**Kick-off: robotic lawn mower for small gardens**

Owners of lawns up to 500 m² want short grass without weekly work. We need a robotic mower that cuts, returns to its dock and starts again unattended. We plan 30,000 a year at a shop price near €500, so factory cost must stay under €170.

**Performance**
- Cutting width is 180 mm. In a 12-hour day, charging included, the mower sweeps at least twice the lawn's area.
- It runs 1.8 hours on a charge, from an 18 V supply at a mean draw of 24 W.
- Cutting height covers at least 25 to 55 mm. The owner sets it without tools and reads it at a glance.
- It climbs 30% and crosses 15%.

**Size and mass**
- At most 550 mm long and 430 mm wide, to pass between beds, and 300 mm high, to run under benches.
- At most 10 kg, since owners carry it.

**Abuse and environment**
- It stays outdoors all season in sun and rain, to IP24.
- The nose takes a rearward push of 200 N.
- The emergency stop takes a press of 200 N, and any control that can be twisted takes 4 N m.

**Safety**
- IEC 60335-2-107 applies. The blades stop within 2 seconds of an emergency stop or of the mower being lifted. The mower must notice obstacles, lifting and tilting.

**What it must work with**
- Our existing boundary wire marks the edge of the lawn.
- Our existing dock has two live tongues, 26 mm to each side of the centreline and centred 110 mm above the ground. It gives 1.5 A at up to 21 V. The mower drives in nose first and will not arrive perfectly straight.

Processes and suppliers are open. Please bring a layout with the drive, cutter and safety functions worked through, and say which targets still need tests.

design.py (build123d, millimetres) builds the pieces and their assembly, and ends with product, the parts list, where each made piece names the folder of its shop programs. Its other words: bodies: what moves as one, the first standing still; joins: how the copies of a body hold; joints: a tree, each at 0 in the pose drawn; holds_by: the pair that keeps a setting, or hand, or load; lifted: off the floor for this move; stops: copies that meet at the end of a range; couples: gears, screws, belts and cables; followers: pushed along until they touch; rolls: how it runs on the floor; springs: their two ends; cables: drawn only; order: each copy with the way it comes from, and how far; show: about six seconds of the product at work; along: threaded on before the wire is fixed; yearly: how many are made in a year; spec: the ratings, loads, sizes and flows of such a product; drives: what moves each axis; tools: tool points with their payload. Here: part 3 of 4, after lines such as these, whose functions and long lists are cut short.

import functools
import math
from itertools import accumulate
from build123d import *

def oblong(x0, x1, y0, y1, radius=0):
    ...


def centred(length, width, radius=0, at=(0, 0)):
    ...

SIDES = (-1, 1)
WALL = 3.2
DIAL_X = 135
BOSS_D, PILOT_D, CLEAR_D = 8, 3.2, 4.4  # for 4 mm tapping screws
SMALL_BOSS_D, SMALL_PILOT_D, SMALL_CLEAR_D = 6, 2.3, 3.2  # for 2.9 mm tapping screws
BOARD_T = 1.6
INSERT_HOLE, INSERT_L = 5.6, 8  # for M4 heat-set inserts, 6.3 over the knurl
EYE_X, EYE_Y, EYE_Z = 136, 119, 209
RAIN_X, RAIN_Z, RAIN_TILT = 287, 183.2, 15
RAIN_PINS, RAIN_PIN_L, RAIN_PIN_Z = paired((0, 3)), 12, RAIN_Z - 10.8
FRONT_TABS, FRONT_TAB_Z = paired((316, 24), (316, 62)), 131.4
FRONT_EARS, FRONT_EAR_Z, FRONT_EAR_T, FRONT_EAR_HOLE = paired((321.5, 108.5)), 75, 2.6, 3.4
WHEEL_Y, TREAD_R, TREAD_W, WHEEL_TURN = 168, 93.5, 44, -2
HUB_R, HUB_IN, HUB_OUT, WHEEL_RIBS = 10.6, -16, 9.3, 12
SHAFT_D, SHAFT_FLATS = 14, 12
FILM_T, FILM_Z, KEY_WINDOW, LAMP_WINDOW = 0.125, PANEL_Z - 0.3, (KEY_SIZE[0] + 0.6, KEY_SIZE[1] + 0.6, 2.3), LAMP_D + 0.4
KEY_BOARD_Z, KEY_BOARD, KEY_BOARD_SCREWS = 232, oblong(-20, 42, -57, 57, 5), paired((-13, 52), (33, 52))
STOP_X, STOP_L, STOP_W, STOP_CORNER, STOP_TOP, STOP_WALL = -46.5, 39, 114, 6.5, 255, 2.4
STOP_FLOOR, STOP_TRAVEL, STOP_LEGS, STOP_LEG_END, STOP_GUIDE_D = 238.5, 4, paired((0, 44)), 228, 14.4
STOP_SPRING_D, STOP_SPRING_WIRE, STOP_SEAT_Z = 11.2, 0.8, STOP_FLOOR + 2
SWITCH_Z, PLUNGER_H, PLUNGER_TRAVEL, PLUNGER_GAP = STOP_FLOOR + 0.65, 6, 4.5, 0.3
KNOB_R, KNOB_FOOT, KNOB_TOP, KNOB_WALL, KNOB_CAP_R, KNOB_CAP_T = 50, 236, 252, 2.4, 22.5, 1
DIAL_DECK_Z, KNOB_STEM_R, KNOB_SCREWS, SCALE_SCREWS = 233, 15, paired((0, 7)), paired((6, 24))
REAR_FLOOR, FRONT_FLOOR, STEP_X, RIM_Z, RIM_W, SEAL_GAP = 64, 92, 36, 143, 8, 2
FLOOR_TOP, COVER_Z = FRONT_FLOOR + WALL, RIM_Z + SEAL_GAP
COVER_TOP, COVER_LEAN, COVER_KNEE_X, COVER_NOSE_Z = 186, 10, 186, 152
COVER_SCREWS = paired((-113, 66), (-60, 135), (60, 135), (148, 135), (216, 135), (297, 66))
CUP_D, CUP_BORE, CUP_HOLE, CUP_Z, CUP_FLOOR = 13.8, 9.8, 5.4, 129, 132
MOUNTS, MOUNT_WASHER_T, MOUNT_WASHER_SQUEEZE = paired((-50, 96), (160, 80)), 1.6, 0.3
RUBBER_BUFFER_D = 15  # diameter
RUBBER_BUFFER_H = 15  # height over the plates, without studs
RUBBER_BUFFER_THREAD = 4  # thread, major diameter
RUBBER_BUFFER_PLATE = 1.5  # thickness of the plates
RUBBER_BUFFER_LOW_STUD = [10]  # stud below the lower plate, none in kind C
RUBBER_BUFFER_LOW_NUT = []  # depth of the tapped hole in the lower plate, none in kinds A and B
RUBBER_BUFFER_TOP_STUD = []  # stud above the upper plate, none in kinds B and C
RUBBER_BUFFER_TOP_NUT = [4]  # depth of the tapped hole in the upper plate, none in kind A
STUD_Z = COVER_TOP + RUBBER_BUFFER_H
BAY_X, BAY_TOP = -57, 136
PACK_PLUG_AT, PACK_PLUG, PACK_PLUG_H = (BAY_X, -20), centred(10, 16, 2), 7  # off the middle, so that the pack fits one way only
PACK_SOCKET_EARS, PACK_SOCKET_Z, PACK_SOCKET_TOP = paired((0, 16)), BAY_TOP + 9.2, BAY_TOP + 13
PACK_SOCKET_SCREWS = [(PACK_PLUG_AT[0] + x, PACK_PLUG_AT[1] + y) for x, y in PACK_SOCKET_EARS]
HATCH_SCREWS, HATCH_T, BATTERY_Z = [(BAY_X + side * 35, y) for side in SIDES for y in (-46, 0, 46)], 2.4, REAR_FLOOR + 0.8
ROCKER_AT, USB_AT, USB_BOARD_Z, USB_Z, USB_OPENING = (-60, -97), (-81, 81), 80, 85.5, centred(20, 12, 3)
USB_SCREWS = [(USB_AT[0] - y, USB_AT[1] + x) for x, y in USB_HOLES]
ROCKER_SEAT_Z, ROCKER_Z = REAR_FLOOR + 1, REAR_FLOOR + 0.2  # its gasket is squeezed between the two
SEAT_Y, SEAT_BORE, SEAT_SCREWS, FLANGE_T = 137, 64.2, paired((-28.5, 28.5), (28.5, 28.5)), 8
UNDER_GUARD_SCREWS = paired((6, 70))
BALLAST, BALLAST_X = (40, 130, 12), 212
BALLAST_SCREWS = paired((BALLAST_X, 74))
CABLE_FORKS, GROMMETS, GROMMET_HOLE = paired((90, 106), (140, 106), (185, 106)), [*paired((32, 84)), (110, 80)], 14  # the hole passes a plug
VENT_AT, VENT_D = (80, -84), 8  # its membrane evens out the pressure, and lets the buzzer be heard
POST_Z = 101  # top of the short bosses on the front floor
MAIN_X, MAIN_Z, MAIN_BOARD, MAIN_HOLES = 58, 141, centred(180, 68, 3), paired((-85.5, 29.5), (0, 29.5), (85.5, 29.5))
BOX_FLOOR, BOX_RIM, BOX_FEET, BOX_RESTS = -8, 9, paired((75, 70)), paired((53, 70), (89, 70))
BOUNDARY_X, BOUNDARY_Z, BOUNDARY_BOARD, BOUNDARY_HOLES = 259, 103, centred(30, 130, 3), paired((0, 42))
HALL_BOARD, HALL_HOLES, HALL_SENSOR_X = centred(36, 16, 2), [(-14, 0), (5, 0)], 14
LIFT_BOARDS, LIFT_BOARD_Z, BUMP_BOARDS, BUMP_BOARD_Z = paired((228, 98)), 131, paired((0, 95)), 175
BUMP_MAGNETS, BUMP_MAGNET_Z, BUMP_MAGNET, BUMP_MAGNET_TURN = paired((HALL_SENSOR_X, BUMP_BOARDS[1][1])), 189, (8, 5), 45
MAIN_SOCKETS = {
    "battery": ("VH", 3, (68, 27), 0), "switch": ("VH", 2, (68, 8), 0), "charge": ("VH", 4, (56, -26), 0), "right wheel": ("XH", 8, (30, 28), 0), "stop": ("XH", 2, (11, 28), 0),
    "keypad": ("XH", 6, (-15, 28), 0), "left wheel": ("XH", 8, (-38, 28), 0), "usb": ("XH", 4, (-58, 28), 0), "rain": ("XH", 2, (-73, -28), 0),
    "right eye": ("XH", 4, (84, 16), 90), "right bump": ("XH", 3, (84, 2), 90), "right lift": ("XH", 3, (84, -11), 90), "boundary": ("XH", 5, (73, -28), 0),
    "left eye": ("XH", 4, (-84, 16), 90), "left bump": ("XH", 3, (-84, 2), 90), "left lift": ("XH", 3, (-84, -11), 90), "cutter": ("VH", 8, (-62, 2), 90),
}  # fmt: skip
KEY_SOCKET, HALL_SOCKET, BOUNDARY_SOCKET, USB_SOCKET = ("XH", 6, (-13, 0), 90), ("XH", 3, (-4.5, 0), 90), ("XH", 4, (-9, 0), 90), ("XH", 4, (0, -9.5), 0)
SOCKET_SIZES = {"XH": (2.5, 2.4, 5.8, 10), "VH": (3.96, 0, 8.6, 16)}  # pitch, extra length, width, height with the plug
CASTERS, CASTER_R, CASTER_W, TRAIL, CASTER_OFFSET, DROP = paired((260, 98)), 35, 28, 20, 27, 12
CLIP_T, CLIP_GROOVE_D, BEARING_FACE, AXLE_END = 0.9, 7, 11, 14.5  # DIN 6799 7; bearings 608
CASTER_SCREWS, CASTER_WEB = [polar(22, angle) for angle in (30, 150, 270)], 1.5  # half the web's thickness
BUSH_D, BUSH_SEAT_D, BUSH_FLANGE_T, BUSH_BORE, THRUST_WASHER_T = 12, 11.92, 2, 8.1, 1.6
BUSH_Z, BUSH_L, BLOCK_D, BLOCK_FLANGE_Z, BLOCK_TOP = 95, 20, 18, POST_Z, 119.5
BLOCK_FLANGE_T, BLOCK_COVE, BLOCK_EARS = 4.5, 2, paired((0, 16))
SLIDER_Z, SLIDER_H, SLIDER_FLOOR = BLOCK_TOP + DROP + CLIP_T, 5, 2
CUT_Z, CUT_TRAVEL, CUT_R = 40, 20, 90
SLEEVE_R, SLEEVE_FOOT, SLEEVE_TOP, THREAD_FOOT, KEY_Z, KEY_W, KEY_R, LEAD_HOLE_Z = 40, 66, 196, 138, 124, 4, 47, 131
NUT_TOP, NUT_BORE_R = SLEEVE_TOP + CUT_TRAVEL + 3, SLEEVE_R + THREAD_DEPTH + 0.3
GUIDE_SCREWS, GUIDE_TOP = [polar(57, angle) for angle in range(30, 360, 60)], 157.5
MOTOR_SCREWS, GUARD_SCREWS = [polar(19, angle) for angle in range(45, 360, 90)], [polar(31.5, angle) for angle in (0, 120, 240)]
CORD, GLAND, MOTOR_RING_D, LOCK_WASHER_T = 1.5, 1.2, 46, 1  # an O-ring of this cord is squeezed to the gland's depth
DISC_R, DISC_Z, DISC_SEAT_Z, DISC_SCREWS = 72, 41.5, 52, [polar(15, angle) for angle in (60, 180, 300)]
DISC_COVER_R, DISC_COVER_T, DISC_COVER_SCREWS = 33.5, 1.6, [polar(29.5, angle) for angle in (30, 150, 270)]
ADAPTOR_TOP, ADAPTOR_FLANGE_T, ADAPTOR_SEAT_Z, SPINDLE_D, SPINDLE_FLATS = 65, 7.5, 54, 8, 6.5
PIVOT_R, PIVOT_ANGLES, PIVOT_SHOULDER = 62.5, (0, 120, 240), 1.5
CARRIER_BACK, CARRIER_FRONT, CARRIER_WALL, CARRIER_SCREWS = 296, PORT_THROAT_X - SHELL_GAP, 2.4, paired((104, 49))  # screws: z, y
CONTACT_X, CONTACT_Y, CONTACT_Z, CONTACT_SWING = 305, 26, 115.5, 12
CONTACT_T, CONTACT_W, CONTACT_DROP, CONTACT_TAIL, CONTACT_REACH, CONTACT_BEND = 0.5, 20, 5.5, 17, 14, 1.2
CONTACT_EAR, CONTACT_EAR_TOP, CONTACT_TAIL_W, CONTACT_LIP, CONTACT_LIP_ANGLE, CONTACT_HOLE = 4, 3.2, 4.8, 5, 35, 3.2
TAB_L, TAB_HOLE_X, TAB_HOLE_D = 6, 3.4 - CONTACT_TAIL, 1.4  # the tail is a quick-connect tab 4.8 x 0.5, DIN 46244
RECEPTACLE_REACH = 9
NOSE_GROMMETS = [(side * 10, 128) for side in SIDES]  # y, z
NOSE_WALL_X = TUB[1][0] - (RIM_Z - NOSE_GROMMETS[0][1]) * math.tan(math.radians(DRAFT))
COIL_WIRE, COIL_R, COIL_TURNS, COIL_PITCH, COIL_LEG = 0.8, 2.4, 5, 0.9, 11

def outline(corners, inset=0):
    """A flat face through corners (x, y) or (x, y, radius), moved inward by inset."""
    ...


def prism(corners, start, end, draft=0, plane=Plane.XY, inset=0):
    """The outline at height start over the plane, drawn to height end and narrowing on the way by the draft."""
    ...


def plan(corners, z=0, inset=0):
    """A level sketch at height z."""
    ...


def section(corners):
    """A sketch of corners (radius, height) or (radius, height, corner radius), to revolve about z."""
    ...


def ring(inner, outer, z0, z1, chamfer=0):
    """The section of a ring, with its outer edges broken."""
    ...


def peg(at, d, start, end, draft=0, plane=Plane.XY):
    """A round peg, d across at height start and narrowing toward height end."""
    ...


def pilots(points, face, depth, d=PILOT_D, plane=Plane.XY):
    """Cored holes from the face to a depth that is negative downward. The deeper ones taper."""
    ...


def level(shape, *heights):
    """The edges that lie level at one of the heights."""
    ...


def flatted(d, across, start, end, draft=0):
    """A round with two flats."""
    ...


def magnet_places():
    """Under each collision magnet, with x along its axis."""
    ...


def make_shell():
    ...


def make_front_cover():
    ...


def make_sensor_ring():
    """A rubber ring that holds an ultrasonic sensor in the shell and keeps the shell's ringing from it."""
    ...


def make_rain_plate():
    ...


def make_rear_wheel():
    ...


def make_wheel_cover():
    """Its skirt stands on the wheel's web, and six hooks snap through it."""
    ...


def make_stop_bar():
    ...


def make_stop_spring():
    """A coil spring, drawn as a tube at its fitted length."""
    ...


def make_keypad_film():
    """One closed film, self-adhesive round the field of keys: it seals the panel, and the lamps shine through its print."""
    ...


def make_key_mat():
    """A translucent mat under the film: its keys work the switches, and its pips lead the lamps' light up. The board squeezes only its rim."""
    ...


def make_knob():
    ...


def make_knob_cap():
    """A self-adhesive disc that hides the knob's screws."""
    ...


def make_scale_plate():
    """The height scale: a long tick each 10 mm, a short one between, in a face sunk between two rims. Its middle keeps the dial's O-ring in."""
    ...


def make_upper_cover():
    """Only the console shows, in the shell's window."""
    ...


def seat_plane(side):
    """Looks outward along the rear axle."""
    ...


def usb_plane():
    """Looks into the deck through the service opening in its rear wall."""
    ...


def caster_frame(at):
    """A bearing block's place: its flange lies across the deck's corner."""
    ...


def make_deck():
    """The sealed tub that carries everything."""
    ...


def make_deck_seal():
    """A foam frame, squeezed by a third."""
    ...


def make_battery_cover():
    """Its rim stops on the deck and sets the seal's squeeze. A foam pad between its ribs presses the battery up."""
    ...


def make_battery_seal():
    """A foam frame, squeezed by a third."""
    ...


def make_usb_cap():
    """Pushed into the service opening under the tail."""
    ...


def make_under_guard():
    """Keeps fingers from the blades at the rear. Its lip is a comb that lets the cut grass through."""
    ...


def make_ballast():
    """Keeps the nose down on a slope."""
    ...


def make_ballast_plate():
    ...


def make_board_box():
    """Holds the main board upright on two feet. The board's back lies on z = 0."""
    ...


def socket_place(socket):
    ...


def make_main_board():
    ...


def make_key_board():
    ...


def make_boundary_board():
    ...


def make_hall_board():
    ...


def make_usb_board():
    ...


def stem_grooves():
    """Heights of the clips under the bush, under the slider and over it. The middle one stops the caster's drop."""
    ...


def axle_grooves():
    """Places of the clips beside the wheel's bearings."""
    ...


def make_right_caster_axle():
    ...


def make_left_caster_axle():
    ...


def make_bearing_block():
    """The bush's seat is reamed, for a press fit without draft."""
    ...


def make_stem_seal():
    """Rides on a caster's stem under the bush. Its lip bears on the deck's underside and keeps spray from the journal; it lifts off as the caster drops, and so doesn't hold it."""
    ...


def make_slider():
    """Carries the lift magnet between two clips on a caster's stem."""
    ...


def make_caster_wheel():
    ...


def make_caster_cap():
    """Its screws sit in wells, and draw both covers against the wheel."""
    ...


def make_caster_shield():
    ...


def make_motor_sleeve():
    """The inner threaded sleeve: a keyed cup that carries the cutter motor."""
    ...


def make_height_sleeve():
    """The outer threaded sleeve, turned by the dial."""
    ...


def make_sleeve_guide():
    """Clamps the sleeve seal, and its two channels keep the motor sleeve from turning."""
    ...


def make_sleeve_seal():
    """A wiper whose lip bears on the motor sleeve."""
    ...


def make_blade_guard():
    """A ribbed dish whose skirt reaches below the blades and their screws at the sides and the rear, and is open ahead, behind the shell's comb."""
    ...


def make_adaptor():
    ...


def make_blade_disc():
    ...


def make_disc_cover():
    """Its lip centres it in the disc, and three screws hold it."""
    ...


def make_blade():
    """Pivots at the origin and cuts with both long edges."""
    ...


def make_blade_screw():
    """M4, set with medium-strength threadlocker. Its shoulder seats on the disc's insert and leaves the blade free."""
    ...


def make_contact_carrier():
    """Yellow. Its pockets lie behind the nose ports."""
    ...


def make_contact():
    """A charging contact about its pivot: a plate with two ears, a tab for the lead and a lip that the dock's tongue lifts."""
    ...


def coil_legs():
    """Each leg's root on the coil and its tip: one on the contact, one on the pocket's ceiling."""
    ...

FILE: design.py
def make_contact_spring():
    """A torsion spring, its coils drawn as a ring."""
    length = COIL_TURNS * COIL_PITCH + COIL_WIRE
    with BuildPart() as spring:
        revolve(plan(centred(COIL_WIRE + 0.04, length + 0.04, 0.2, (COIL_R, 0))), Axis.Y)
        add([Solid.make_cylinder(COIL_WIRE / 2, COIL_LEG, Plane(root, z_dir=tip - root)) for root, tip in coil_legs()])
    return spring.part


def pan_screw(d, length, head_d, head_h, point):
    tip = [(0.1 * d, -length), (d / 2, point - length)] if point else [(0.39 * d, -length), (d / 2, 0.12 * d - length)]
    with BuildPart() as screw:
        revolve(section([(0, -length), *tip, (d / 2, 0), (head_d / 2, 0), (head_d / 2, 0.55 * head_h), (0.32 * head_d, head_h), (0, head_h)]))
        with BuildSketch(Plane.XY.offset(head_h)):
            Rectangle(d, 0.22 * d)
            Rectangle(0.22 * d, d)
        extrude(amount=-0.55 * head_h, mode=Mode.SUBTRACT)
    return screw.part


@functools.cache
def make_tapping_screw(d, length):
    return pan_screw(d, length, 1.9 * d, 0.83 * d, 0.8 * d)


def make_m4_screw(length):
    return pan_screw(4, length, 8, 3.1, 0)


def make_ring(bore, outside, height, chamfer=0):
    """A washer, bush, insert, magnet, pin or bearing ring, standing on z = 0."""
    with BuildPart() as part:
        revolve(ring(bore / 2, outside / 2, 0, height, chamfer))
    return part.part


def make_caster_bush():
    with BuildPart() as bush:
        bore, r = BUSH_BORE / 2, BUSH_D / 2
        revolve(section([(bore + 0.4, 0), (8, 0), (8, BUSH_FLANGE_T), (r, BUSH_FLANGE_T), (r, BUSH_L - 0.4), (r - 0.4, BUSH_L), (bore, BUSH_L), (bore, 0.4)]))
    return bush.part


def make_insert(head=0):
    """A heat-set insert with its face on z = 0, and a head at its far end if it has one. Its knurl, which is melted in, is drawn at the root"""
    with BuildPart() as insert:
        revolve(ring(2, INSERT_HOLE / 2 + 0.03, -INSERT_L, 0))
        if head:
            revolve(ring(2, 4, -INSERT_L - head, -INSERT_L))
    return insert.part


def rubber_buffer_helper(studs, nuts):
    low = (Align.CENTER, Align.CENTER, Align.MIN)
    with BuildPart() as plate:
        Cylinder(RUBBER_BUFFER_D / 2 - 0.3, RUBBER_BUFFER_PLATE, align=low)
        for length in studs:
            with Locations((0, 0, -length)):
                Cylinder(RUBBER_BUFFER_THREAD / 2, length + 0.1, align=low)
            chamfer(plate.faces().sort_by(Axis.Z)[0].edges(), 0.12 * RUBBER_BUFFER_THREAD)
        for depth in nuts:  # a closed bush, riveted in the plate and buried in the rubber
            Cylinder(0.78 * RUBBER_BUFFER_THREAD, depth + 1, align=low)
            Cylinder(RUBBER_BUFFER_THREAD / 2, depth, align=low, mode=Mode.SUBTRACT)
    return plate.part


def make_rubber_buffer_lower_plate():
    return rubber_buffer_helper(RUBBER_BUFFER_LOW_STUD, RUBBER_BUFFER_LOW_NUT)


def make_rubber_buffer_rubber_body():
    with BuildPart() as rubber:
        with Locations((0, 0, RUBBER_BUFFER_H / 2)):
            Cylinder(RUBBER_BUFFER_D / 2, RUBBER_BUFFER_H - 2 * RUBBER_BUFFER_PLATE)
        for depth in RUBBER_BUFFER_LOW_NUT:
            Cylinder(0.78 * RUBBER_BUFFER_THREAD + 0.02, 2 * depth + 2.04, mode=Mode.SUBTRACT)
        for depth in RUBBER_BUFFER_TOP_NUT:
            with Locations((0, 0, RUBBER_BUFFER_H)):
                Cylinder(0.78 * RUBBER_BUFFER_THREAD + 0.02, 2 * depth + 2.04, mode=Mode.SUBTRACT)
    return rubber.part


def make_rubber_buffer_upper_plate():
    with BuildPart() as plate:
        with Locations(Location((0, 0, RUBBER_BUFFER_H), (180, 0, 0))):
            add(rubber_buffer_helper(RUBBER_BUFFER_TOP_STUD, RUBBER_BUFFER_TOP_NUT))
    return plate.part


def make_receptacle():
    """An insulated flag receptacle on a contact's tab, in the contact's frame but with z = 0 at the middle of the tab's thickness. Its wire leaves toward +y."""
    end = -CONTACT_TAIL
    with BuildPart() as receptacle:
        extrude(plan(oblong(end - 1, end + TAB_L, -3.7, 3.7, 0.8), -1.6), 3.2)
        add(Solid.make_cylinder(2.1, RECEPTACLE_REACH - 3, Plane((end + 2, 3, 0), z_dir=(0, 1, 0))))
        extrude(plan(oblong(end - 0.3, end + TAB_L, -CONTACT_TAIL_W / 2 - 0.05, CONTACT_TAIL_W / 2 + 0.05), 0.02 - CONTACT_T / 2), CONTACT_T - 0.04, mode=Mode.SUBTRACT)
    return receptacle.part


def make_nut(d, across, height):
    with BuildPart() as nut:
        with BuildSketch():
            RegularPolygon(across / 2, 6, major_radius=False)
        extrude(amount=height)
        revolve(ring(d / 2, across * 0.59, 0, height, across * 0.09), mode=Mode.INTERSECT)
    return nut.part


def make_clip():
    """DIN 6799 7, open toward +x."""
    with BuildPart() as clip:
        with BuildSketch():
            Circle(7)
            Circle(CLIP_GROOVE_D / 2, mode=Mode.SUBTRACT)
            Rectangle(8, 6.1, align=(Align.MIN, Align.CENTER), mode=Mode.SUBTRACT)
        extrude(amount=CLIP_T)
    return clip.part


def make_o_ring(bore, cord):
    with BuildPart() as o_ring:
        Torus((bore + cord) / 2, cord / 2)
    return o_ring.part


def make_grommet(bore):
    with BuildPart() as grommet:
        r = GROMMET_HOLE / 2
        revolve(section([(bore / 2, -WALL - 1.6), (r + 0.2, -WALL - 1.6), (r + 1, -WALL), (r, -WALL), (r, 0), (r + 2, 0), (r + 2, 1.6, 0.8), (bore / 2, 1.6)]))
    return grommet.part


def make_gearmotor_case():
    """Hall sensors, brushless motor, planetary gearbox and flange, along the axle; the flange's seat is z = 0."""
    r = SEAT_BORE / 2 - 0.2
    with BuildPart() as case:
        spigot = [(r - 1, -11), (r, -10), (r, -7.6), (30, -7.6), (30, -4), (r, -4), (r, 0)]
        revolve(section([(0, -115), (19, -115), (19, -107), (21, -107), (21, -58), (19.5, -58), (19.5, -53), (21, -53), (21, -11), *spigot, (17, 0), (17, FLANGE_T + 5), (8.1, FLANGE_T + 5), (8.1, -8), (0, -8)]))
        with BuildSketch():
            RectangleRounded(69, 69, 6)
            Circle(12, mode=Mode.SUBTRACT)
            with Locations(*SEAT_SCREWS):
                Circle(CLEAR_D / 2, mode=Mode.SUBTRACT)
        extrude(amount=FLANGE_T)
    return case.part


def make_gearmotor_output():
    """A collar, two flats for the wheel and an M10 end."""
    collar, end = WHEEL_Y + HUB_IN - SEAT_Y, WHEEL_Y + HUB_OUT - SEAT_Y - 0.4
    with BuildPart() as shaft:
        revolve(section([(0, -7.9), (8.05, -7.9), (8.05, FLANGE_T + 5.1), (10.5, FLANGE_T + 5.1), (10.5, collar), (5, collar), (5, end + 11.4), (4.2, end + 12.2), (0, end + 12.2)]))
        add(flatted(SHAFT_D, SHAFT_FLATS, collar, end))
    return shaft.part


def make_cutter_stator():
    face = SLEEVE_FOOT + WALL
    with BuildPart() as motor:
        revolve(section([(6.05, face - 2), (10.5, face - 2), (11, face - 1.5), (11, face), (26, face), (26, face + 54), (24.5, face + 54), (24.5, face + 67, 2), (0, face + 67), (0, face + 12), (6.05, face + 12)]))
        add([peg(at, 4, face, face + 13) for at in MOTOR_SCREWS], mode=Mode.SUBTRACT)
    return motor.part


def make_cutter_rotor():
    with BuildPart() as shaft:
        revolve(section([(0, 44.5), (2.4, 44.5), (3, 45.1), (3, ADAPTOR_TOP), (6, ADAPTOR_TOP), (6, SLEEVE_FOOT + WALL + 11.9), (0, SLEEVE_FOOT + WALL + 11.9)]))
        add(flatted(SPINDLE_D, SPINDLE_FLATS, ADAPTOR_SEAT_Z + 0.4, ADAPTOR_TOP))
    return shaft.part


def make_battery():
    """Five 18650 cells in a case, with its plug on top."""
    with BuildPart() as pack:
        extrude(plan(centred(45.4, 113.4, 5)), BAY_TOP - BATTERY_Z)
        fillet(level(pack, BAY_TOP - BATTERY_Z), 2)
        add(Pos(0, PACK_PLUG_AT[1]) * prism(PACK_PLUG, BAY_TOP - BATTERY_Z, BAY_TOP - BATTERY_Z + PACK_PLUG_H))
    return pack.part


def make_battery_socket():
    """Screwed to the bay's roof: the pack plugs itself in as it is pushed home, and no lead hangs in the bay."""
    foot = BAY_TOP + WALL
    with BuildPart() as socket:
        extrude(plan(PACK_PLUG, foot, -2.5), PACK_SOCKET_TOP - foot)
        extrude(plan(centred(8, 40, 3), PACK_SOCKET_Z), 2.5)
        add([prism(PACK_PLUG, foot, BAY_TOP + PACK_PLUG_H + 0.5, inset=-0.1), prism(PACK_PLUG, foot, foot + 1.2, 45, inset=-1.2), *pilots(PACK_SOCKET_EARS, PACK_SOCKET_Z, 2.5, SMALL_CLEAR_D + 0.4)], mode=Mode.SUBTRACT)
    return socket.part


def make_battery_pad():
    with BuildPart() as pad:
        extrude(plan(centred(20, 20)), 4)
    return pad.part


def make_socket(family, ways):
    """A board header with its keyed plug in it."""
    pitch, extra, width, height = SOCKET_SIZES[family]
    length = ways * pitch + extra
    with BuildPart() as socket:
        extrude(plan(centred(length, width)), 0.7 * height)
        extrude(plan(centred(length - 1.4, width - 1.6), 0.7 * height), 0.3 * height)
        extrude(plan(centred(2, 0.8, 0, (0, width / 2 - 0.4)), 0.7 * height), 0.2 * height)
    return socket.part


def make_ultrasonic_sensor():
    with BuildPart() as sensor:
        revolve(section([(0, 1.2), (7.6, 1.2), (7.6, 0.7), (8.4, 0.7), (8.4, 1.6), (10.15, 1.6), (10.15, -8), (9, -9), (9, -22), (0, -22)]))
    return sensor.part


def make_button_body():
    with BuildPart() as body:
        revolve(section([(0, -18), (5, -18), (5, -12), (6, -12), (6, 0), (7, 0), (7, 0.7), (6.2, 1.5), (4.6, 1.5), (4.6, -1.1 - PLUNGER_TRAVEL), (0, -1.1 - PLUNGER_TRAVEL)]))
        with Locations((-2.5, 0, -20.5), (2.5, 0, -20.5)):
            Box(0.5, 2.2, 5)
    return body.part


def make_button():
    with BuildPart() as button:
        revolve(section([(0, -1), (4.5, -1), (4.5, PLUNGER_H, 0.25), (0, PLUNGER_H)]))
    return button.part


def make_button_nut():
    with BuildPart() as nut:
        with BuildSketch():
            RegularPolygon(7, 6, major_radius=False)
            Circle(6.04, mode=Mode.SUBTRACT)
        extrude(amount=3)
    return nut.part


def make_end_cap(bore, depth):
    """Its mouth lies on z = 0."""
    with BuildPart() as cap:
        revolve(section([(0, -depth), (bore / 2, -depth), (bore / 2, 0), (bore / 2 + 1.5, 0), (bore / 2 + 1.5, -depth - 1.5, 1.5), (0, -depth - 1.5)]))
    return cap.part


def make_rocker_body():
    with BuildPart() as body:
        revolve(section([(0, -14), (9.85, -14), (9.85, 0), (11.5, 0), (11.5, 2, 1), (0, 2)]))
        for side in SIDES:
            extrude(section([(side * r, z) for r, z in ((9, -3), (10.5, -3), (9.6, -13), (9, -13))]), 2.5, both=True)  # sprung wings
        Sphere(8.5, mode=Mode.SUBTRACT)
        with Locations((0, -3.5, -17.75), (0, 3.5, -17.75)):
            Box(4.8, 0.8, 8.5)
    return body.part


def make_rocker():
    with BuildPart() as rocker:
        Sphere(8.3)
        extrude(Plane.YZ * outline([(-10, -4), (10, -4), (10, 5.4), (0, 1.8), (-10, 1.8)]), 10, both=True, mode=Mode.INTERSECT)
    return rocker.part


def above(points, z):
    """Places for screws that are driven from above."""
    return [Pos(x, y, z) for x, y in points]


def below(points, z):
    return [Pos(x, y, z) * Rot(180, 0, 0) for x, y in points]


if __name__ == "__main__":
    dial = Pos(DIAL_X, 0)
    seats = [seat_plane(side).location * Pos(0, 0, SEAT_Y) for side in SIDES]
    wheels = [seat_plane(side).location * Pos(0, 0, WHEEL_Y) * Rot(0, 0, WHEEL_TURN) for side in SIDES]
    eyes = [Plane((EYE_X + 0.6, side * EYE_Y, EYE_Z), (0, 1, 0), (1, 0, 0)).location for side in SIDES]
    hubs = [Plane((x - TRAIL, y, CASTER_R), (1, 0, 0), (0, -side, 0)).location for side, (x, y) in zip(SIDES, CASTERS)]
    pivots = [dial * Rot(0, 0, angle) * Pos(PIVOT_R, 0) for angle in PIVOT_ANGLES]
    contacts = [Pos(CONTACT_X, side * CONTACT_Y, CONTACT_Z) for side in SIDES]
    main = Plane((MAIN_X, 0, MAIN_Z), (0, -1, 0), (-1, 0, 0)).location
    halls = above(LIFT_BOARDS, LIFT_BOARD_Z) + below(BUMP_BOARDS, BUMP_BOARD_Z)
    boundary, usb, key_board = Pos(BOUNDARY_X, 0, BOUNDARY_Z), Pos(*USB_AT, USB_BOARD_Z) * Rot(0, 0, 90), Pos(0, 0, KEY_BOARD_Z)
    stop, switch, rocker = Pos(STOP_X, 0), Pos(STOP_X, 0, SWITCH_Z), Pos(*ROCKER_AT, ROCKER_Z) * Rot(180, 0, 0)
    sockets = [(main * socket_place(socket), socket) for socket in MAIN_SOCKETS.values()] + [(place * socket_place(HALL_SOCKET), HALL_SOCKET) for place in halls]
    sockets += [(boundary * socket_place(BOUNDARY_SOCKET), BOUNDARY_SOCKET), (usb * socket_place(USB_SOCKET), USB_SOCKET), (key_board * Pos(*KEY_SOCKET[2]) * Rot(180, 0, KEY_SOCKET[3]), KEY_SOCKET)]

    def placed(places, piece):
        return [place * piece for place in places]

    def on(places, *local):
        return [place * step for place in places for step in local]

    def headers(*kind):
        return placed([place for place, socket in sockets if socket[:2] == kind], make_socket(*kind))

    long_screw, short_screw, small_screw = make_tapping_screw(4, 16), make_tapping_screw(4, 12), make_tapping_screw(2.9, 9.5)
    lock_washer = make_ring(4.3, 8, LOCK_WASHER_T)
    bearing_seats = on(hubs, Pos(0, 0, -BEARING_FACE), Pos(0, 0, BEARING_FACE - 7))
    assembly = Compound(children=[
        Location() * make_deck(),  # Deck-1
        Location() * make_upper_cover(),  # Upper cover-1
        Location() * make_shell(),  # Shell-1
        Location() * make_front_cover(),  # Front cover-1
        Pos(0, 0, RIM_Z) * make_deck_seal(),  # Deck seal-1
        *placed(below(COVER_SCREWS, CUP_Z), long_screw),  # Cover screw
        *placed(below(FRONT_TABS, FRONT_TAB_Z - 2.6), long_screw),  # Front cover screw
        *placed(below(FRONT_EARS, FRONT_EAR_Z - FRONT_EAR_T), make_tapping_screw(2.9, 13)),  # Front ear screw
        *placed(below(MOUNTS, STUD_Z), make_rubber_buffer_rubber_body()),  # Shell bushing
        *placed(below(MOUNTS, STUD_Z), make_rubber_buffer_upper_plate()),  # Bushing foot
        *placed(below(MOUNTS, STUD_Z), make_rubber_buffer_lower_plate()),  # Bushing stud
        *placed(below(MOUNTS, STUD_Z), make_insert()),  # Shell insert
        *placed(below(MOUNTS, COVER_TOP - WALL), make_ring(3.9, 9, MOUNT_WASHER_T)),  # Bushing washer
        *placed(below(MOUNTS, COVER_TOP - WALL - MOUNT_WASHER_T + MOUNT_WASHER_SQUEEZE), make_m4_screw(8)),  # Bushing screw
        *placed(on(magnet_places(), Pos(-BUMP_MAGNET[1] / 2, 0, BUMP_MAGNET[0] / 2) * Rot(0, 90, 0)), make_ring(0, *BUMP_MAGNET, 0.2)),  # Collision magnet
        *placed(eyes, make_sensor_ring()),  # Sensor ring
        *placed(eyes, make_ultrasonic_sensor()),  # Ultrasonic sensor
        Pos(RAIN_X, 0, RAIN_Z) * make_rain_plate(),  # Rain plate-1
        *placed(above([(RAIN_X + x, y) for x, y in RAIN_PINS], RAIN_PIN_Z), make_ring(0, 2.5, RAIN_PIN_L, 0.25)),  # Rain pin
        *placed(seats, make_gearmotor_case()),  # Gearmotor case
        *placed(on(seats, Rot(0, 0, WHEEL_TURN)), make_gearmotor_output()),  # Gearmotor output
        *placed(on(seats, Pos(0, 0, -5.8)), make_o_ring(60, 2.65)),  # Gearmotor O-ring
        *placed(on(seats, *above(SEAT_SCREWS, FLANGE_T)), make_tapping_screw(4, 22)),  # Gearmotor screw
        *placed(wheels, make_rear_wheel()),  # Rear wheel
        *placed(on(wheels, Pos(0, 0, HUB_OUT)), make_ring(10.5, 20, 2)),  # Wheel washer
        *placed(on(wheels, Pos(0, 0, HUB_OUT + 2)), make_ring(10.2, 18.1, 2.2)),  # Wheel spring washer
        *placed(on(wheels, Pos(0, 0, HUB_OUT + 4.2)), make_nut(10, 16, 5)),  # Wheel nut
        *placed(wheels, make_wheel_cover()),  # Wheel cover
        *placed(map(caster_frame, CASTERS), make_bearing_block()),  # Bearing block
        *placed(above(CASTERS, POST_Z - 1), make_o_ring(BLOCK_D, CORD)),  # Block O-ring
        *placed(on(map(caster_frame, CASTERS), *above(BLOCK_EARS, BLOCK_FLANGE_Z + BLOCK_FLANGE_T)), long_screw),  # Block screw
        *placed(above(CASTERS, BUSH_Z), make_caster_bush()),  # Caster bush
        *placed(above(CASTERS, 0), make_stem_seal()),  # Stem seal
        Pos(*CASTERS[0]) * make_right_caster_axle(),  # Right caster axle-1
        Pos(*CASTERS[1]) * make_left_caster_axle(),  # Left caster axle-1
        *placed(on(above(CASTERS, 0), *(Pos(0, 0, z) for z in stem_grooves())), make_clip()),  # Stem clip
        *placed(above(CASTERS, BUSH_Z - THRUST_WASHER_T), make_ring(8.4, 16, THRUST_WASHER_T)),  # Thrust washer
        *placed(above(CASTERS, SLIDER_Z), make_slider()),  # Slider
        *placed(above(CASTERS, SLIDER_Z + SLIDER_FLOOR), make_ring(12, 20, 3, 0.2)),  # Lift magnet
        *placed(on(hubs, *(Pos(0, 0, z) for z in axle_grooves())), make_clip()),  # Bearing clip
        *placed(bearing_seats, make_ring(8, 12.5, 7)),  # Bearing inner ring
        *placed(bearing_seats, make_ring(12.6, 22, 7, 0.3)),  # Bearing outer ring
        *placed(hubs, make_caster_wheel()),  # Caster wheel
        *placed(hubs, make_caster_cap()),  # Caster cap
        *placed(on(hubs, Rot(180, 0, 0)), make_caster_shield()),  # Caster shield
        *placed(on(hubs, *above(CASTER_SCREWS, CASTER_WEB + 2)), make_tapping_screw(2.9, 13)),  # Caster screw
        dial * Pos(0, 0, FLOOR_TOP) * make_sleeve_seal(),  # Sleeve seal-1
        dial * make_sleeve_guide(),  # Sleeve guide-1
        *placed(on([dial], *above(GUIDE_SCREWS, POST_Z + 3)), short_screw),  # Guide screw
        dial * make_motor_sleeve(),  # Motor sleeve-1
        dial * make_height_sleeve(),  # Height sleeve-1
        dial * make_cutter_stator(),  # Cutter motor stator-1
        dial * make_cutter_rotor(),  # Cutter motor rotor-1
        dial * Pos(0, 0, SLEEVE_FOOT + WALL - GLAND / 2) * make_o_ring(MOTOR_RING_D, CORD),  # Cutter motor O-ring-1
        *placed(on([dial], *below(MOTOR_SCREWS, SLEEVE_FOOT)), lock_washer),  # Motor lock washer
        *placed(on([dial], *below(MOTOR_SCREWS, SLEEVE_FOOT - LOCK_WASHER_T)), make_m4_screw(14)),  # Cutter motor screw
        dial * make_blade_guard(),  # Blade guard-1
        *placed(on([dial], *below(GUARD_SCREWS, SLEEVE_FOOT - 3)), short_screw),  # Guard screw
        dial * make_adaptor(),  # Adaptor-1
        dial * Pos(0, 0, ADAPTOR_SEAT_Z - 1.6) * make_ring(6.4, 12, 1.6),  # Spindle washer-1
        dial * Pos(0, 0, ADAPTOR_SEAT_Z - 7.6) * make_nut(6, 10, 6),  # Spindle nut-1
        dial * make_blade_disc(),  # Blade disc-1
        *placed(on([dial], *below(DISC_SCREWS, DISC_SEAT_Z - 3.5)), lock_washer),  # Disc lock washer
        *placed(on([dial], *below(DISC_SCREWS, DISC_SEAT_Z - 3.5 - LOCK_WASHER_T)), make_m4_screw(12)),  # Disc screw
        dial * Pos(0, 0, DISC_Z) * make_disc_cover(),  # Disc cover-1
        *placed(on([dial], *below(DISC_COVER_SCREWS, DISC_Z)), small_screw),  # Disc cover screw
        *placed(on(pivots, Pos(0, 0, DISC_Z) * Rot(180, 0, 0)), make_insert(1)),  # Blade insert
        *placed(on(pivots, Pos(0, 0, CUT_Z)), make_blade()),  # Blade
        *placed(on(pivots, Pos(0, 0, DISC_Z) * Rot(180, 0, 0)), make_blade_screw()),  # Blade screw
        dial * Pos(0, 0, DIAL_DECK_Z - 1.4) * make_o_ring(2 * KNOB_STEM_R - 0.5, 1.8),  # Dial O-ring-1
        dial * make_scale_plate(),  # Scale plate-1
        *placed(on([dial], *above(SCALE_SCREWS, KNOB_FOOT)), small_screw),  # Scale screw
        dial * make_knob(),  # Knob-1
        *placed(on([dial], *above(KNOB_SCREWS, NUT_TOP + 3)), short_screw),  # Knob screw
        dial * Pos(0, 0, KNOB_TOP - KNOB_CAP_T) * make_knob_cap(),  # Knob cap-1
        stop * make_stop_bar(),  # Stop bar-1
        *placed(on([stop], *above(STOP_LEGS, STOP_SEAT_Z)), make_stop_spring()),  # Stop spring
        *placed(on([stop], *above(STOP_LEGS, STOP_LEG_END + 6)), make_end_cap(13.5, 16)),  # Stop boot
        *placed(on([stop], *above(STOP_LEGS, STOP_LEG_END - 1)), make_ring(4.3, 12, 1)),  # Stop washer
        *placed(on([stop], *below(STOP_LEGS, STOP_LEG_END - 1)), short_screw),  # Stop screw
        switch * make_button_body(),  # Stop switch-1
        switch * make_button(),  # Stop switch button-1
        stop * Pos(0, 0, SWITCH_Z - 0.8) * make_ring(11.9, 14, 0.8),  # Stop switch gasket-1
        stop * Pos(0, 0, STOP_FLOOR - WALL - 3) * make_button_nut(),  # Stop switch nut-1
        Pos(0, 0, FILM_Z) * make_keypad_film(),  # Keypad film-1
        Location() * make_key_mat(),  # Key mat-1
        key_board * make_key_board(),  # Key board-1
        *placed(below(KEY_BOARD_SCREWS, KEY_BOARD_Z), small_screw),  # Key board screw
        main * make_board_box(),  # Board box-1
        *placed(above(BOX_FEET, POST_Z + 3), short_screw),  # Box screw
        main * make_main_board(),  # Main board-1
        *placed(on([main], *above(MAIN_HOLES, BOARD_T)), small_screw),  # Main board screw
        boundary * make_boundary_board(),  # Boundary board-1
        *placed(on([boundary], *above(BOUNDARY_HOLES, BOARD_T)), small_screw),  # Boundary board screw
        usb * make_usb_board(),  # USB board-1
        *placed(above(USB_SCREWS, USB_BOARD_Z + BOARD_T), small_screw),  # USB board screw
        usb_plane().location * make_usb_cap(),  # USB cap-1
        *placed(halls, make_hall_board()),  # Hall board
        *placed(on(halls, *above(HALL_HOLES, BOARD_T)), small_screw),  # Hall board screw
        *headers("XH", 2),  # Socket XH2
        *headers("XH", 3),  # Socket XH3
        *headers("XH", 4),  # Socket XH4
        *headers("XH", 5),  # Socket XH5
        *headers("XH", 6),  # Socket XH6
        *headers("XH", 8),  # Socket XH8
        *headers("VH", 2),  # Socket VH2
        *headers("VH", 3),  # Socket VH3
        *headers("VH", 4),  # Socket VH4
        *headers("VH", 8),  # Socket VH8
        *placed(above(GROMMETS, COVER_TOP), make_grommet(3)),  # Cover grommet
        Pos(*VENT_AT, COVER_TOP) * make_ring(0, 16, 0.3),  # Vent membrane-1
        *placed([Pos(NOSE_WALL_X, y, z) * Rot(0, 90, 0) for y, z in NOSE_GROMMETS], make_grommet(2)),  # Nose grommet
        rocker * make_rocker_body(),  # Main switch-1
        rocker * make_rocker(),  # Main switch rocker-1
        Pos(*ROCKER_AT, ROCKER_Z) * make_ring(19.7, 23, 1),  # Main switch gasket-1
        Pos(BAY_X, 0, BATTERY_Z) * make_battery(),  # Battery-1
        Pos(*PACK_PLUG_AT) * make_battery_socket(),  # Battery socket-1
        *placed(above(PACK_SOCKET_SCREWS, PACK_SOCKET_Z + 2.5), small_screw),  # Battery socket screw
        Pos(0, 0, REAR_FLOOR - SEAL_GAP) * make_battery_seal(),  # Battery seal-1
        Pos(BAY_X, 0, REAR_FLOOR - SEAL_GAP) * make_battery_pad(),  # Battery pad-1
        Location() * make_battery_cover(),  # Battery cover-1
        *placed(below(HATCH_SCREWS, REAR_FLOOR - SEAL_GAP - HATCH_T), long_screw),  # Hatch screw
        Location() * make_under_guard(),  # Under guard-1
        *placed(below(UNDER_GUARD_SCREWS, REAR_FLOOR - 3), short_screw),  # Under guard screw
        Pos(BALLAST_X, 0, FLOOR_TOP) * make_ballast(),  # Ballast-1
        Pos(BALLAST_X, 0, FLOOR_TOP + BALLAST[2]) * make_ballast_plate(),  # Ballast plate-1
        *placed(above(BALLAST_SCREWS, FLOOR_TOP + BALLAST[2] + 3), short_screw),  # Ballast screw
        Location() * make_contact_carrier(),  # Contact carrier-1
        *placed([Pos(CARRIER_BACK + CARRIER_WALL, y, z) * Rot(0, 90, 0) for z, y in CARRIER_SCREWS], short_screw),  # Carrier screw
        *placed(contacts, make_contact()),  # Contact
        *placed([place * Pos(0, 0, CONTACT_T / 2 - CONTACT_DROP) * Rot(90 - 90 * side, 0, 0) for side, place in zip(SIDES, contacts)], make_receptacle()),  # Contact receptacle
        *placed(contacts, make_contact_spring()),  # Contact spring
        *placed([Pos(CONTACT_X, side * 10.4, CONTACT_Z) * Rot(-90 * side, 0, 0) for side in SIDES], make_ring(0, 3, 50, 0.3)),  # Contact pin
    ])  # fmt: skip


UP, DOWN, AHEAD, ASTERN, LEFT, RIGHT = [0, 0, 1], [0, 0, -1], [1, 0, 0], [-1, 0, 0], [0, 1, 0], [0, -1, 0]
GREY, BLACK, YELLOW = "#3b3d40 plastic", "#18181a plastic", "#f5c211 plastic"
HANDS = ((1, "right", -1), (2, "left", 1))  # copy number, name, side
GEARMOTOR = "brushless planetary gear motor 42 mm, 18 V 15 W, 120:1, 33 rpm, 2.5 N m, with Hall sensors and sealed flange"
CUTTER_MOTOR = "brushless motor 52 mm, 18 V 50 W, 3100 rpm, 0.15 N m, with Hall sensors and sealed bearings"
PUSH_BUTTON = "panel plunger switch 12 mm, momentary, normally closed, opens at 0.8 mm, 4.5 mm travel, 2 A, IP65"
ROCKER = "waterproof snap-in rocker switch 20 mm, on-off, 10 A 24 V, IP65"
BUFFER = "rubber buffer mount 15 x 15 M4, stud 10 mm and tapped hole"
STEEL = {"material": "steel C45", "finish": "zinc steel"}


def names(piece, *numbers):
    return [f"{piece}-{n}" for n in numbers]


def every(piece, count, first=1):
    return names(piece, *range(first, first + count))


def made(piece, material, finish, **more):
    return {piece: {"folder": piece.lower().replace(" ", "_"), "material": material, "finish": finish, **more}}


def bought(name, *pieces, **more):
    return {piece: {"bought": name, **more} for piece in pieces}


def thread(male, d, pitch, start, end, at=(0, 0)):
    return {"male": male, "d": d, "pitch": pitch, "from": [*at, start], "to": [*at, end]}


def put(copies, way=UP, travel=30, **more):
    return {"put": [copies] if isinstance(copies, str) else copies, "from": way, "travel": travel, **more}


def moved(copies, *path):
    return {"put": [copies] if isinstance(copies, str) else copies, "path": list(path)}


def group(name, first, *steps):
    return {"group": name, "steps": [{"put": [first] if isinstance(first, str) else first}, *steps]}


def socket_copies():
    """The copies of the sockets, board by board."""
    boards = [("Main board-1", socket) for socket in MAIN_SOCKETS.values()] + [(copy, HALL_SOCKET) for copy in every("Hall board", 4)]
    boards += [("Boundary board-1", BOUNDARY_SOCKET), ("USB board-1", USB_SOCKET), ("Key board-1", KEY_SOCKET)]
    kinds, copies = [f"Socket {socket[0]}{socket[1]}" for _, socket in boards], {}
    for k, (copy, _) in enumerate(boards):
        copies.setdefault(copy, []).append(f"{kinds[k]}-{kinds[: k + 1].count(kinds[k])}")
    return copies


def fitted_board(copy, way=UP):
    return group(copy.lower(), copy, put(socket_copies()[copy], way, 20))


def lead(d, finish, *corners, start=()):
    """A cable on the frame along straight runs between the corners, each rounded to 3.3 diameters or more."""
    points = [Vector(c) for c in corners]
    ways = [(b - a).normalized() for a, b in zip(points, points[1:])]
    through = [(points[0], ways[0])]
    for point, before, after in zip(points[1:], ways, ways[1:]):
        reach = max(3.3 * d * math.tan(math.radians(before.get_angle(after)) / 2), d)
        through += [(point - before * reach, before), (point + after * reach, after)]
    through.append((points[-1], ways[-1]))
    return {"d": d, "finish": finish, "through": [*start, *(["frame", [round(v, 1) for v in point], [round(v, 3) for v in way]] for point, way in through)]}


def plug(name, back=0, aside=0):
    """Where a lead enters its plug on the main board, or a point that far behind it."""
    family, _, (x, y), _ = MAIN_SOCKETS[name]
    return (MAIN_X - BOARD_T - SOCKET_SIZES[family][3] - back, aside - x, MAIN_Z + y)


def into(name, back, aside=0):
    return plug(name, back, aside), plug(name, 0, aside)


def contact_loop(hand, side, y, z):
    """The points of a charging lead from its receptacle, round a loop, to its grommet."""
    x, tab_y, tab_z = CONTACT_X - CONTACT_TAIL + 2, side * (CONTACT_Y + RECEPTACLE_REACH), CONTACT_Z - CONTACT_DROP + CONTACT_T / 2
    outward, inward, radius = [0, side, 0], [0, -side, 0], (z - tab_z) / 2
    loop = (([x + 1, tab_y + side * radius, z - radius], UP), ([x + 2, tab_y, z], inward), ([NOSE_WALL_X + 10, y + side * 8, z], inward), ([NOSE_WALL_X + 2, y, z], ASTERN))
    return [[f"{hand} contact", [x, tab_y, tab_z], outward], *(["frame", [round(v, 1) for v in point], way] for point, way in loop)]


def caster_steps(n, hand, side):
    axle, inward, outward = f"{hand.title()} caster axle-1", [0, -side, 0], [0, side, 0]
    inner, outer = 2 * n - 1, 2 * n
    thrust_clip, stop_clip, top_clip = every("Stem clip", 3, 3 * n - 2)
    return [
        group(f"{hand} block", f"Bearing block-{n}", put(f"Caster bush-{n}", DOWN), put(f"Block O-ring-{n}", DOWN, 15)),
        put(f"@{hand} block", UP, 60),
        put(names("Block screw", inner, outer)),
        group(f"{hand} hub", f"Caster wheel-{n}", put([f"Bearing inner ring-{inner}", f"Bearing outer ring-{inner}"], outward), put([f"Bearing inner ring-{outer}", f"Bearing outer ring-{outer}"], inward), put(f"Caster shield-{n}", outward)),
        group(f"{hand} caster", axle, put(f"Bearing clip-{inner}", ASTERN, 15), put(f"@{hand} hub", inward, 40), moved(f"Bearing clip-{outer}", [-12, 0, 0], [0, -20 * side, 0]), put(f"Caster cap-{n}", inward), put(every("Caster screw", 3, 3 * n - 2), inward), put(f"Stem seal-{n}", UP, 60), put(thrust_clip, ASTERN, 15), put(f"Thrust washer-{n}", UP, 60)),
        put(f"@{hand} caster", DOWN, 70),
        moved(stop_clip, [-14, 0, 0], [0, 0, 30]),
        group(f"{hand} slider", f"Slider-{n}", put(f"Lift magnet-{n}")),
        put(f"@{hand} slider"),
        moved(top_clip, [-14, 0, 0], [0, 0, 30]),
        fitted_board(f"Hall board-{n}"),
        put(f"@hall board-{n}"),
        put(names("Hall board screw", inner, outer)),
    ]


def drive_steps(n, hand, side):
    outward = [0, side, 0]
    return [group(f"{hand} drive", [f"Gearmotor case-{n}", f"Gearmotor output-{n}"], put(f"Gearmotor O-ring-{n}", [0, -side, 0], 120)), put(f"@{hand} drive", outward, 125), put(every("Gearmotor screw", 4, 4 * n - 3), outward)]


def wheel_steps(n, hand, side):
    return [put(f"{piece}-{n}", [0, side, 0], 50) for piece in ("Rear wheel", "Wheel washer", "Wheel spring washer", "Wheel nut", "Wheel cover")]


def contact_steps(n, hand, side):
    return [put(f"Contact-{n}", AHEAD, 40), put(f"Contact spring-{n}", AHEAD, 40), put(f"Contact pin-{n}", [0, side, 0], 55), put(f"Contact receptacle-{n}", ASTERN, 15)]


def for_both(steps):
    return [step for hand in HANDS for step in steps(*hand)]


product = {
    "name": "Robotic lawn mower",
    "yearly": 30000,
    "pieces": {
        **made("Deck", "PP-GF30", BLACK),
        **made("Upper cover", "ASA", "#b9bbbe plastic"),
        **made("Shell", "ASA", GREY),
        **made("Front cover", "ASA", GREY),
        **made("Deck seal", "foam", "black foam"),
        **made("Sensor ring", "rubber EPDM", "black rubber"),
        **made("Rain plate", "ASA", "#b9bbbe plastic"),
        **made("Rear wheel", "PP-GF30", BLACK),
        **made("Wheel cover", "ASA", YELLOW),
        **made("Bearing block", "PA6-GF30", BLACK),
        **made("Right caster axle", "steel C45", "zinc steel"),
        **made("Left caster axle", "steel C45", "zinc steel"),
        **made("Stem seal", "rubber NBR", "black rubber"),
        **made("Slider", "acetal (POM)", "white plastic"),
        **made("Caster wheel", "PP", BLACK),
        **made("Caster cap", "PP", BLACK),
        **made("Caster shield", "PP", BLACK),
        **made("Sleeve seal", "rubber NBR", "black rubber"),
        **made("Sleeve guide", "acetal (POM)", "white plastic"),
        **made("Motor sleeve", "PA6-GF30", "#55585c plastic"),
        **made("Height sleeve", "acetal (POM)", "white plastic"),
        **made("Blade guard", "PP", BLACK),
        **made("Adaptor", "aluminium A380", "aluminium"),
        **made("Blade disc", "PA6-GF30", "#55585c plastic"),
        **made("Disc cover", "PA6", "#55585c plastic"),
        **made("Blade", "steel C45", "steel"),
        **made("Blade screw", "bolt steel 23MnB4", "zinc steel"),
        **made("Scale plate", "ASA", "white plastic"),
        **made("Knob", "ASA", YELLOW),
        **made("Knob cap", "PC", BLACK),
        **made("Stop bar", "ASA", "#e01b1b plastic"),
        **made("Stop spring", "stainless spring steel 301", "stainless steel"),
        **made("Keypad film", "PET", BLACK),
        **made("Key mat", "silicone", "clear"),
        **made("Board box", "ABS V0", "#8b8e92 plastic"),
        **made("Main board", "FR4", "green"),
        **made("Key board", "FR4", "green"),
        **made("Boundary board", "FR4", "green"),
        **made("USB board", "FR4", "green"),
        **made("Hall board", "FR4", "green"),
        **made("USB cap", "rubber EPDM", "black rubber"),
        **made("Battery seal", "foam", "black foam"),
        **made("Battery cover", "ABS", BLACK),
        **made("Under guard", "PP", BLACK),
        **made("Ballast", "mild steel S235", "zinc steel"),
        **made("Ballast plate", "ABS", "#55585c plastic"),
        **made("Contact carrier", "ASA", YELLOW),
        **made("Contact", "phosphor bronze", "nickel"),
        **made("Contact spring", "stainless spring steel 301", "stainless steel", flexible=True),
        **bought("TAPPING 4x16", "Cover screw", "Front cover screw", "Block screw", "Hatch screw"),
        **bought("TAPPING 4x22", "Gearmotor screw"),
        **bought("TAPPING 4x12", "Guide screw", "Guard screw", "Knob screw", "Stop screw", "Box screw", "Under guard screw", "Ballast screw", "Carrier screw"),
        **bought("TAPPING 2.9x13", "Caster screw", "Front ear screw"),
        **bought("TAPPING 2.9x9.5", "Scale screw", "Disc cover screw", "Key board screw", "Main board screw", "Boundary board screw", "USB board screw", "Hall board screw", "Battery socket screw"),
        **bought("ISO7045 M4x14", "Cutter motor screw"),
        **bought("ISO7045 M4x12", "Disc screw"),
        **bought("ISO7045 M4x8", "Bushing screw"),
        **bought("ISO4035 M10", "Wheel nut"),
        **bought("ISO7089 M10", "Wheel washer"),
        **bought("ISO7089 M8", "Thrust washer"),
        **bought("ISO7089 M6", "Spindle washer"),
        **bought("DIN6799 7", "Stem clip", "Bearing clip", flexible=True),
        **bought("sealed ball bearing 608-2RS, 8 x 22 x 7", "Bearing inner ring", material="bearing steel 100Cr6", finish="steel", grams=3.5),
        **bought("sealed ball bearing 608-2RS, 8 x 22 x 7", "Bearing outer ring", material="bearing steel 100Cr6", finish="steel", grams=8.5),
        **bought("headed heat-set insert M4 x 8, brass, knurl 6.3, for a 5.6 hole", "Blade insert", material="brass C360", finish="brass", grams=1.2, threads=[thread(False, 4, 0.7, 0, -INSERT_L - 1)]),
        **bought("heat-set insert M4 x 8, brass, knurl 6.3, for a 5.6 hole", "Shell insert", material="brass C360", finish="brass", grams=0.9, threads=[thread(False, 4, 0.7, 0, -INSERT_L)]),
        **bought("MAGNET 8x5", "Collision magnet"),
        **bought("ORING 60x2.65", "Gearmotor O-ring"),
        **bought("ORING 46x1.5", "Cutter motor O-ring"),
        **bought("ORING 18x1.5", "Block O-ring"),
        **bought("ORING 29.5x1.8", "Dial O-ring"),
        **bought("electrode pin 2.5 x 12, stainless, with a crimp barrel for 0.25 mm2 wire", "Rain pin", material="stainless steel 304", finish="stainless steel", grams=0.4),  # its barrel is drawn solid
        **bought("hinge pin 3 x 50, stainless, one end knurled to 3.25", "Contact pin", material="stainless steel 304", finish="stainless steel", grams=2.8),  # its knurl, which bites in the carrier's outer wall, is drawn plain
        **bought("spring lock washer M10, DIN 127 B, 10.2 x 18.1 x 2.2", "Wheel spring washer", **STEEL, grams=2.6),
        **bought("round rubber end cap 13.5 x 16, EPDM", "Stop boot", material="rubber EPDM", finish="black rubber", grams=1.6),
        **bought("self-adhesive vent membrane 16 mm, expanded PTFE, IP67", "Vent membrane", material="fabric", finish="white plastic", grams=0.05),
        **bought("self-adhesive foam pad 20 x 20 x 4", "Battery pad", material="foam", finish="black foam", grams=0.3),
        **bought("serrated lock washer DIN 6798 A 4.3, 8 x 1 as fitted", "Motor lock washer", "Disc lock washer", **STEEL, grams=0.15),
        **bought("large washer ISO7093 M4, 12 x 1", "Stop washer", **STEEL, grams=0.8),
        **bought("all-metal lock nut ISO 7042 M6", "Spindle nut", **STEEL, grams=2.7, threads=[thread(False, 6, 1, 0, 6)]),
        **bought(BUFFER, "Shell bushing", material="rubber CR", finish="black rubber", grams=2.4),
        **bought(BUFFER, "Bushing foot", **STEEL, grams=2.3, threads=[thread(False, 4, 0.7, RUBBER_BUFFER_H, RUBBER_BUFFER_H - RUBBER_BUFFER_TOP_NUT[0])]),
        **bought(BUFFER, "Bushing stud", **STEEL, grams=2.9, threads=[thread(True, 4, 0.7, 0, -RUBBER_BUFFER_LOW_STUD[0])]),
        **bought("bonded sealing washer M4, 9 x 1.6, steel and EPDM", "Bushing washer", material="rubber EPDM", finish="black rubber", grams=0.3),
        **bought("insulated flag receptacle 4.8 x 0.5, crimped on 0.75 mm2 wire", "Contact receptacle", material="brass C260", finish="tin", grams=0.9),
        **bought("blind-mate battery socket, 3 blades, 15 A, with two screw ears", "Battery socket", material="PA6", finish="black plastic", grams=5),
        **bought("oil-filled sintered bronze bush 8 x 12 x 20 with a 16 x 2 flange, sized to 8.1", "Caster bush", material="sintered bronze", finish="bronze", grams=9.3),
        **bought("ring magnet NdFeB 20 x 12 x 3", "Lift magnet", material="NdFeB", finish="nickel", grams=4.5),
        **bought("split rubber grommet for a 14 mm hole, 14 x 3, 3.2 mm panel", "Cover grommet", material="rubber", finish="black rubber", grams=1.4),
        **bought("split rubber grommet for a 14 mm hole, 14 x 2, 3.2 mm panel", "Nose grommet", material="rubber", finish="black rubber", grams=1.4),
        **bought(GEARMOTOR, "Gearmotor case", material="steel C45", finish="steel", grams=620),
        **bought(GEARMOTOR, "Gearmotor output", material="steel C45", finish="steel", grams=70, threads=[thread(True, 10, 1.5, WHEEL_Y + HUB_OUT - SEAT_Y - 0.4, WHEEL_Y + HUB_OUT - SEAT_Y + 11.8)]),
        **bought(CUTTER_MOTOR, "Cutter motor stator", material="aluminium A380", finish="aluminium", grams=505, threads=[thread(False, 4, 0.7, SLEEVE_FOOT + WALL, SLEEVE_FOOT + WALL + 12, at) for at in MOTOR_SCREWS]),
        **bought(CUTTER_MOTOR, "Cutter motor rotor", material="steel C45", finish="steel", grams=22, threads=[thread(True, 6, 1, ADAPTOR_SEAT_Z + 0.4, 44.5)]),
        **bought("lithium-ion battery pack 18 V (20 V max) 2.5 Ah 45 Wh, five 18650 cells, with protection board and thermistor", "Battery", material="ABS", finish="#2b4f9e plastic", grams=380),
        **bought("ultrasonic distance sensor 40 kHz 5 V, sealed, 20 mm, with its driver", "Ultrasonic sensor", material="ABS", finish="#2a2a2c plastic", grams=14),
        **bought(PUSH_BUTTON, "Stop switch", material="stainless steel 304", finish="stainless steel", grams=5, threads=[thread(True, 12, 0.75, 0, -12)]),
        **bought(PUSH_BUTTON, "Stop switch button", material="stainless steel 304", finish="stainless steel", grams=0.8),
        **bought(PUSH_BUTTON, "Stop switch gasket", material="rubber EPDM", finish="black rubber", grams=0.05),
        **bought(PUSH_BUTTON, "Stop switch nut", material="brass C360", finish="nickel", grams=1.1, threads=[thread(False, 12, 0.75, 0, 3)]),
        **bought(ROCKER, "Main switch", material="PA6", finish="black plastic", grams=4.1),
        **bought(ROCKER, "Main switch gasket", material="rubber EPDM", finish="black rubber", grams=0.1),
        **bought(ROCKER, "Main switch rocker", material="PC", finish="black plastic", grams=1.6),
        **{f"Socket {family}{ways}": {"bought": f"JST {family} {ways}-way header with keyed plug, {3 if family == 'XH' else 10} A", "material": "PA6", "finish": "white plastic", "grams": round(ways * (0.25 if family == "XH" else 0.7), 1)} for family, ways, _, _ in MAIN_SOCKETS.values()},
    },
    "bodies": {
        "frame": ["Deck-1"],  # with the shell, which floats by 4 mm on its rubber bushings
        **{f"{hand} wheel": [f"{piece}-{n}" for piece in ("Gearmotor output", "Rear wheel", "Wheel washer", "Wheel spring washer", "Wheel nut", "Wheel cover")] for n, hand, _ in HANDS},
        **{f"{hand} caster": [f"{hand.title()} caster axle-1", f"Thrust washer-{n}", f"Stem seal-{n}", f"Slider-{n}", f"Lift magnet-{n}", *every("Stem clip", 3, 3 * n - 2), *every("Bearing clip", 2, 2 * n - 1), *every("Bearing inner ring", 2, 2 * n - 1)] for n, hand, _ in HANDS},
        **{f"{hand} caster wheel": [f"Caster wheel-{n}", f"Caster cap-{n}", f"Caster shield-{n}", *every("Caster screw", 3, 3 * n - 2), *every("Bearing outer ring", 2, 2 * n - 1)] for n, hand, _ in HANDS},
        "dial": ["Knob-1", "Knob cap-1", "Height sleeve-1", *every("Knob screw", 2)],
        "cutter carriage": ["Motor sleeve-1", "Cutter motor stator-1", "Blade guard-1", "Cutter motor O-ring-1", *every("Motor lock washer", 4), *every("Cutter motor screw", 4), *every("Guard screw", 3)],
        "disc": ["Cutter motor rotor-1", "Adaptor-1", "Spindle washer-1", "Spindle nut-1", "Blade disc-1", "Disc cover-1", *every("Disc cover screw", 3), *every("Disc lock washer", 3), *every("Disc screw", 3), *every("Blade insert", 3), *every("Blade screw", 3)],
        **{f"blade {n}": [f"Blade-{n}"] for n in (1, 2, 3)},
        "button": ["Stop switch button-1"],
        "stop bar": ["Stop bar-1", *every("Stop washer", 2), *every("Stop screw", 2)],
        "rocker": ["Main switch rocker-1"],
        **{f"{hand} contact": [f"Contact-{n}", f"Contact receptacle-{n}"] for n, hand, _ in HANDS},
    },

    "joins": [
        *([f"{a}-{n}", f"{b}-{n}", how] for n in (1, 2) for a, b, how in (
            ("Wheel cover", "Rear wheel", "snap"), ("Caster bush", "Bearing block", "press"), ("Contact receptacle", "Contact", "press"), ("Lift magnet", "Slider", "press"),
            ("Ultrasonic sensor", "Sensor ring", "press"))),
        *([f"{a}-{n}", b, how] for n in (1, 2) for a, b, how in (
            ("Sensor ring", "Shell-1", "snap"), ("Collision magnet", "Shell-1", "glue"), ("Rain pin", "Rain plate-1", "glue"),
            ("Stop boot", "Upper cover-1", "press"), ("Nose grommet", "Deck-1", "snap"), ("Contact pin", "Contact carrier-1", "press"))),
        *([copy, f"{hand.title()} caster axle-1", "snap"] for n, hand, _ in HANDS for copy in every("Stem clip", 3, 3 * n - 2) + every("Bearing clip", 2, 2 * n - 1)),
        *([f"{piece}-{n}", f"{hand.title()} caster axle-1", "press"] for n, hand, _ in HANDS for piece in ("Slider", "Stem seal")),
        *([f"Bearing outer ring-{k}", f"Caster wheel-{(k + 1) // 2}", "press"] for k in range(1, 5)),  # held between the hub's shoulder and a screwed cover as well
        *([copy, "Shell-1", "press"] for copy in every("Shell insert", len(MOUNTS))),  # knurled, and set in hot
        *([copy, "Upper cover-1", "snap"] for copy in every("Cover grommet", len(GROMMETS))),
        *([copy, "Blade disc-1", "press"] for copy in every("Blade insert", 3)),  # knurled, and set in hot from above, so that the head takes the screw's pull
        *([f"Blade screw-{k}", f"Blade insert-{k}", "glue"] for k in (1, 2, 3)),  # threadlocker
        *([copy, board_copy, "solder"] for board_copy, copies in socket_copies().items() for copy in copies),
        ["Rain plate-1", "Shell-1", "glue"],
        ["Keypad film-1", "Upper cover-1", "glue"],
        ["Knob cap-1", "Knob-1", "glue"],
        ["Vent membrane-1", "Upper cover-1", "glue"],
        ["Battery pad-1", "Battery cover-1", "glue"],
        ["USB cap-1", "Deck-1", "press"],
        ["Main switch-1", "Deck-1", "snap"],
    ],
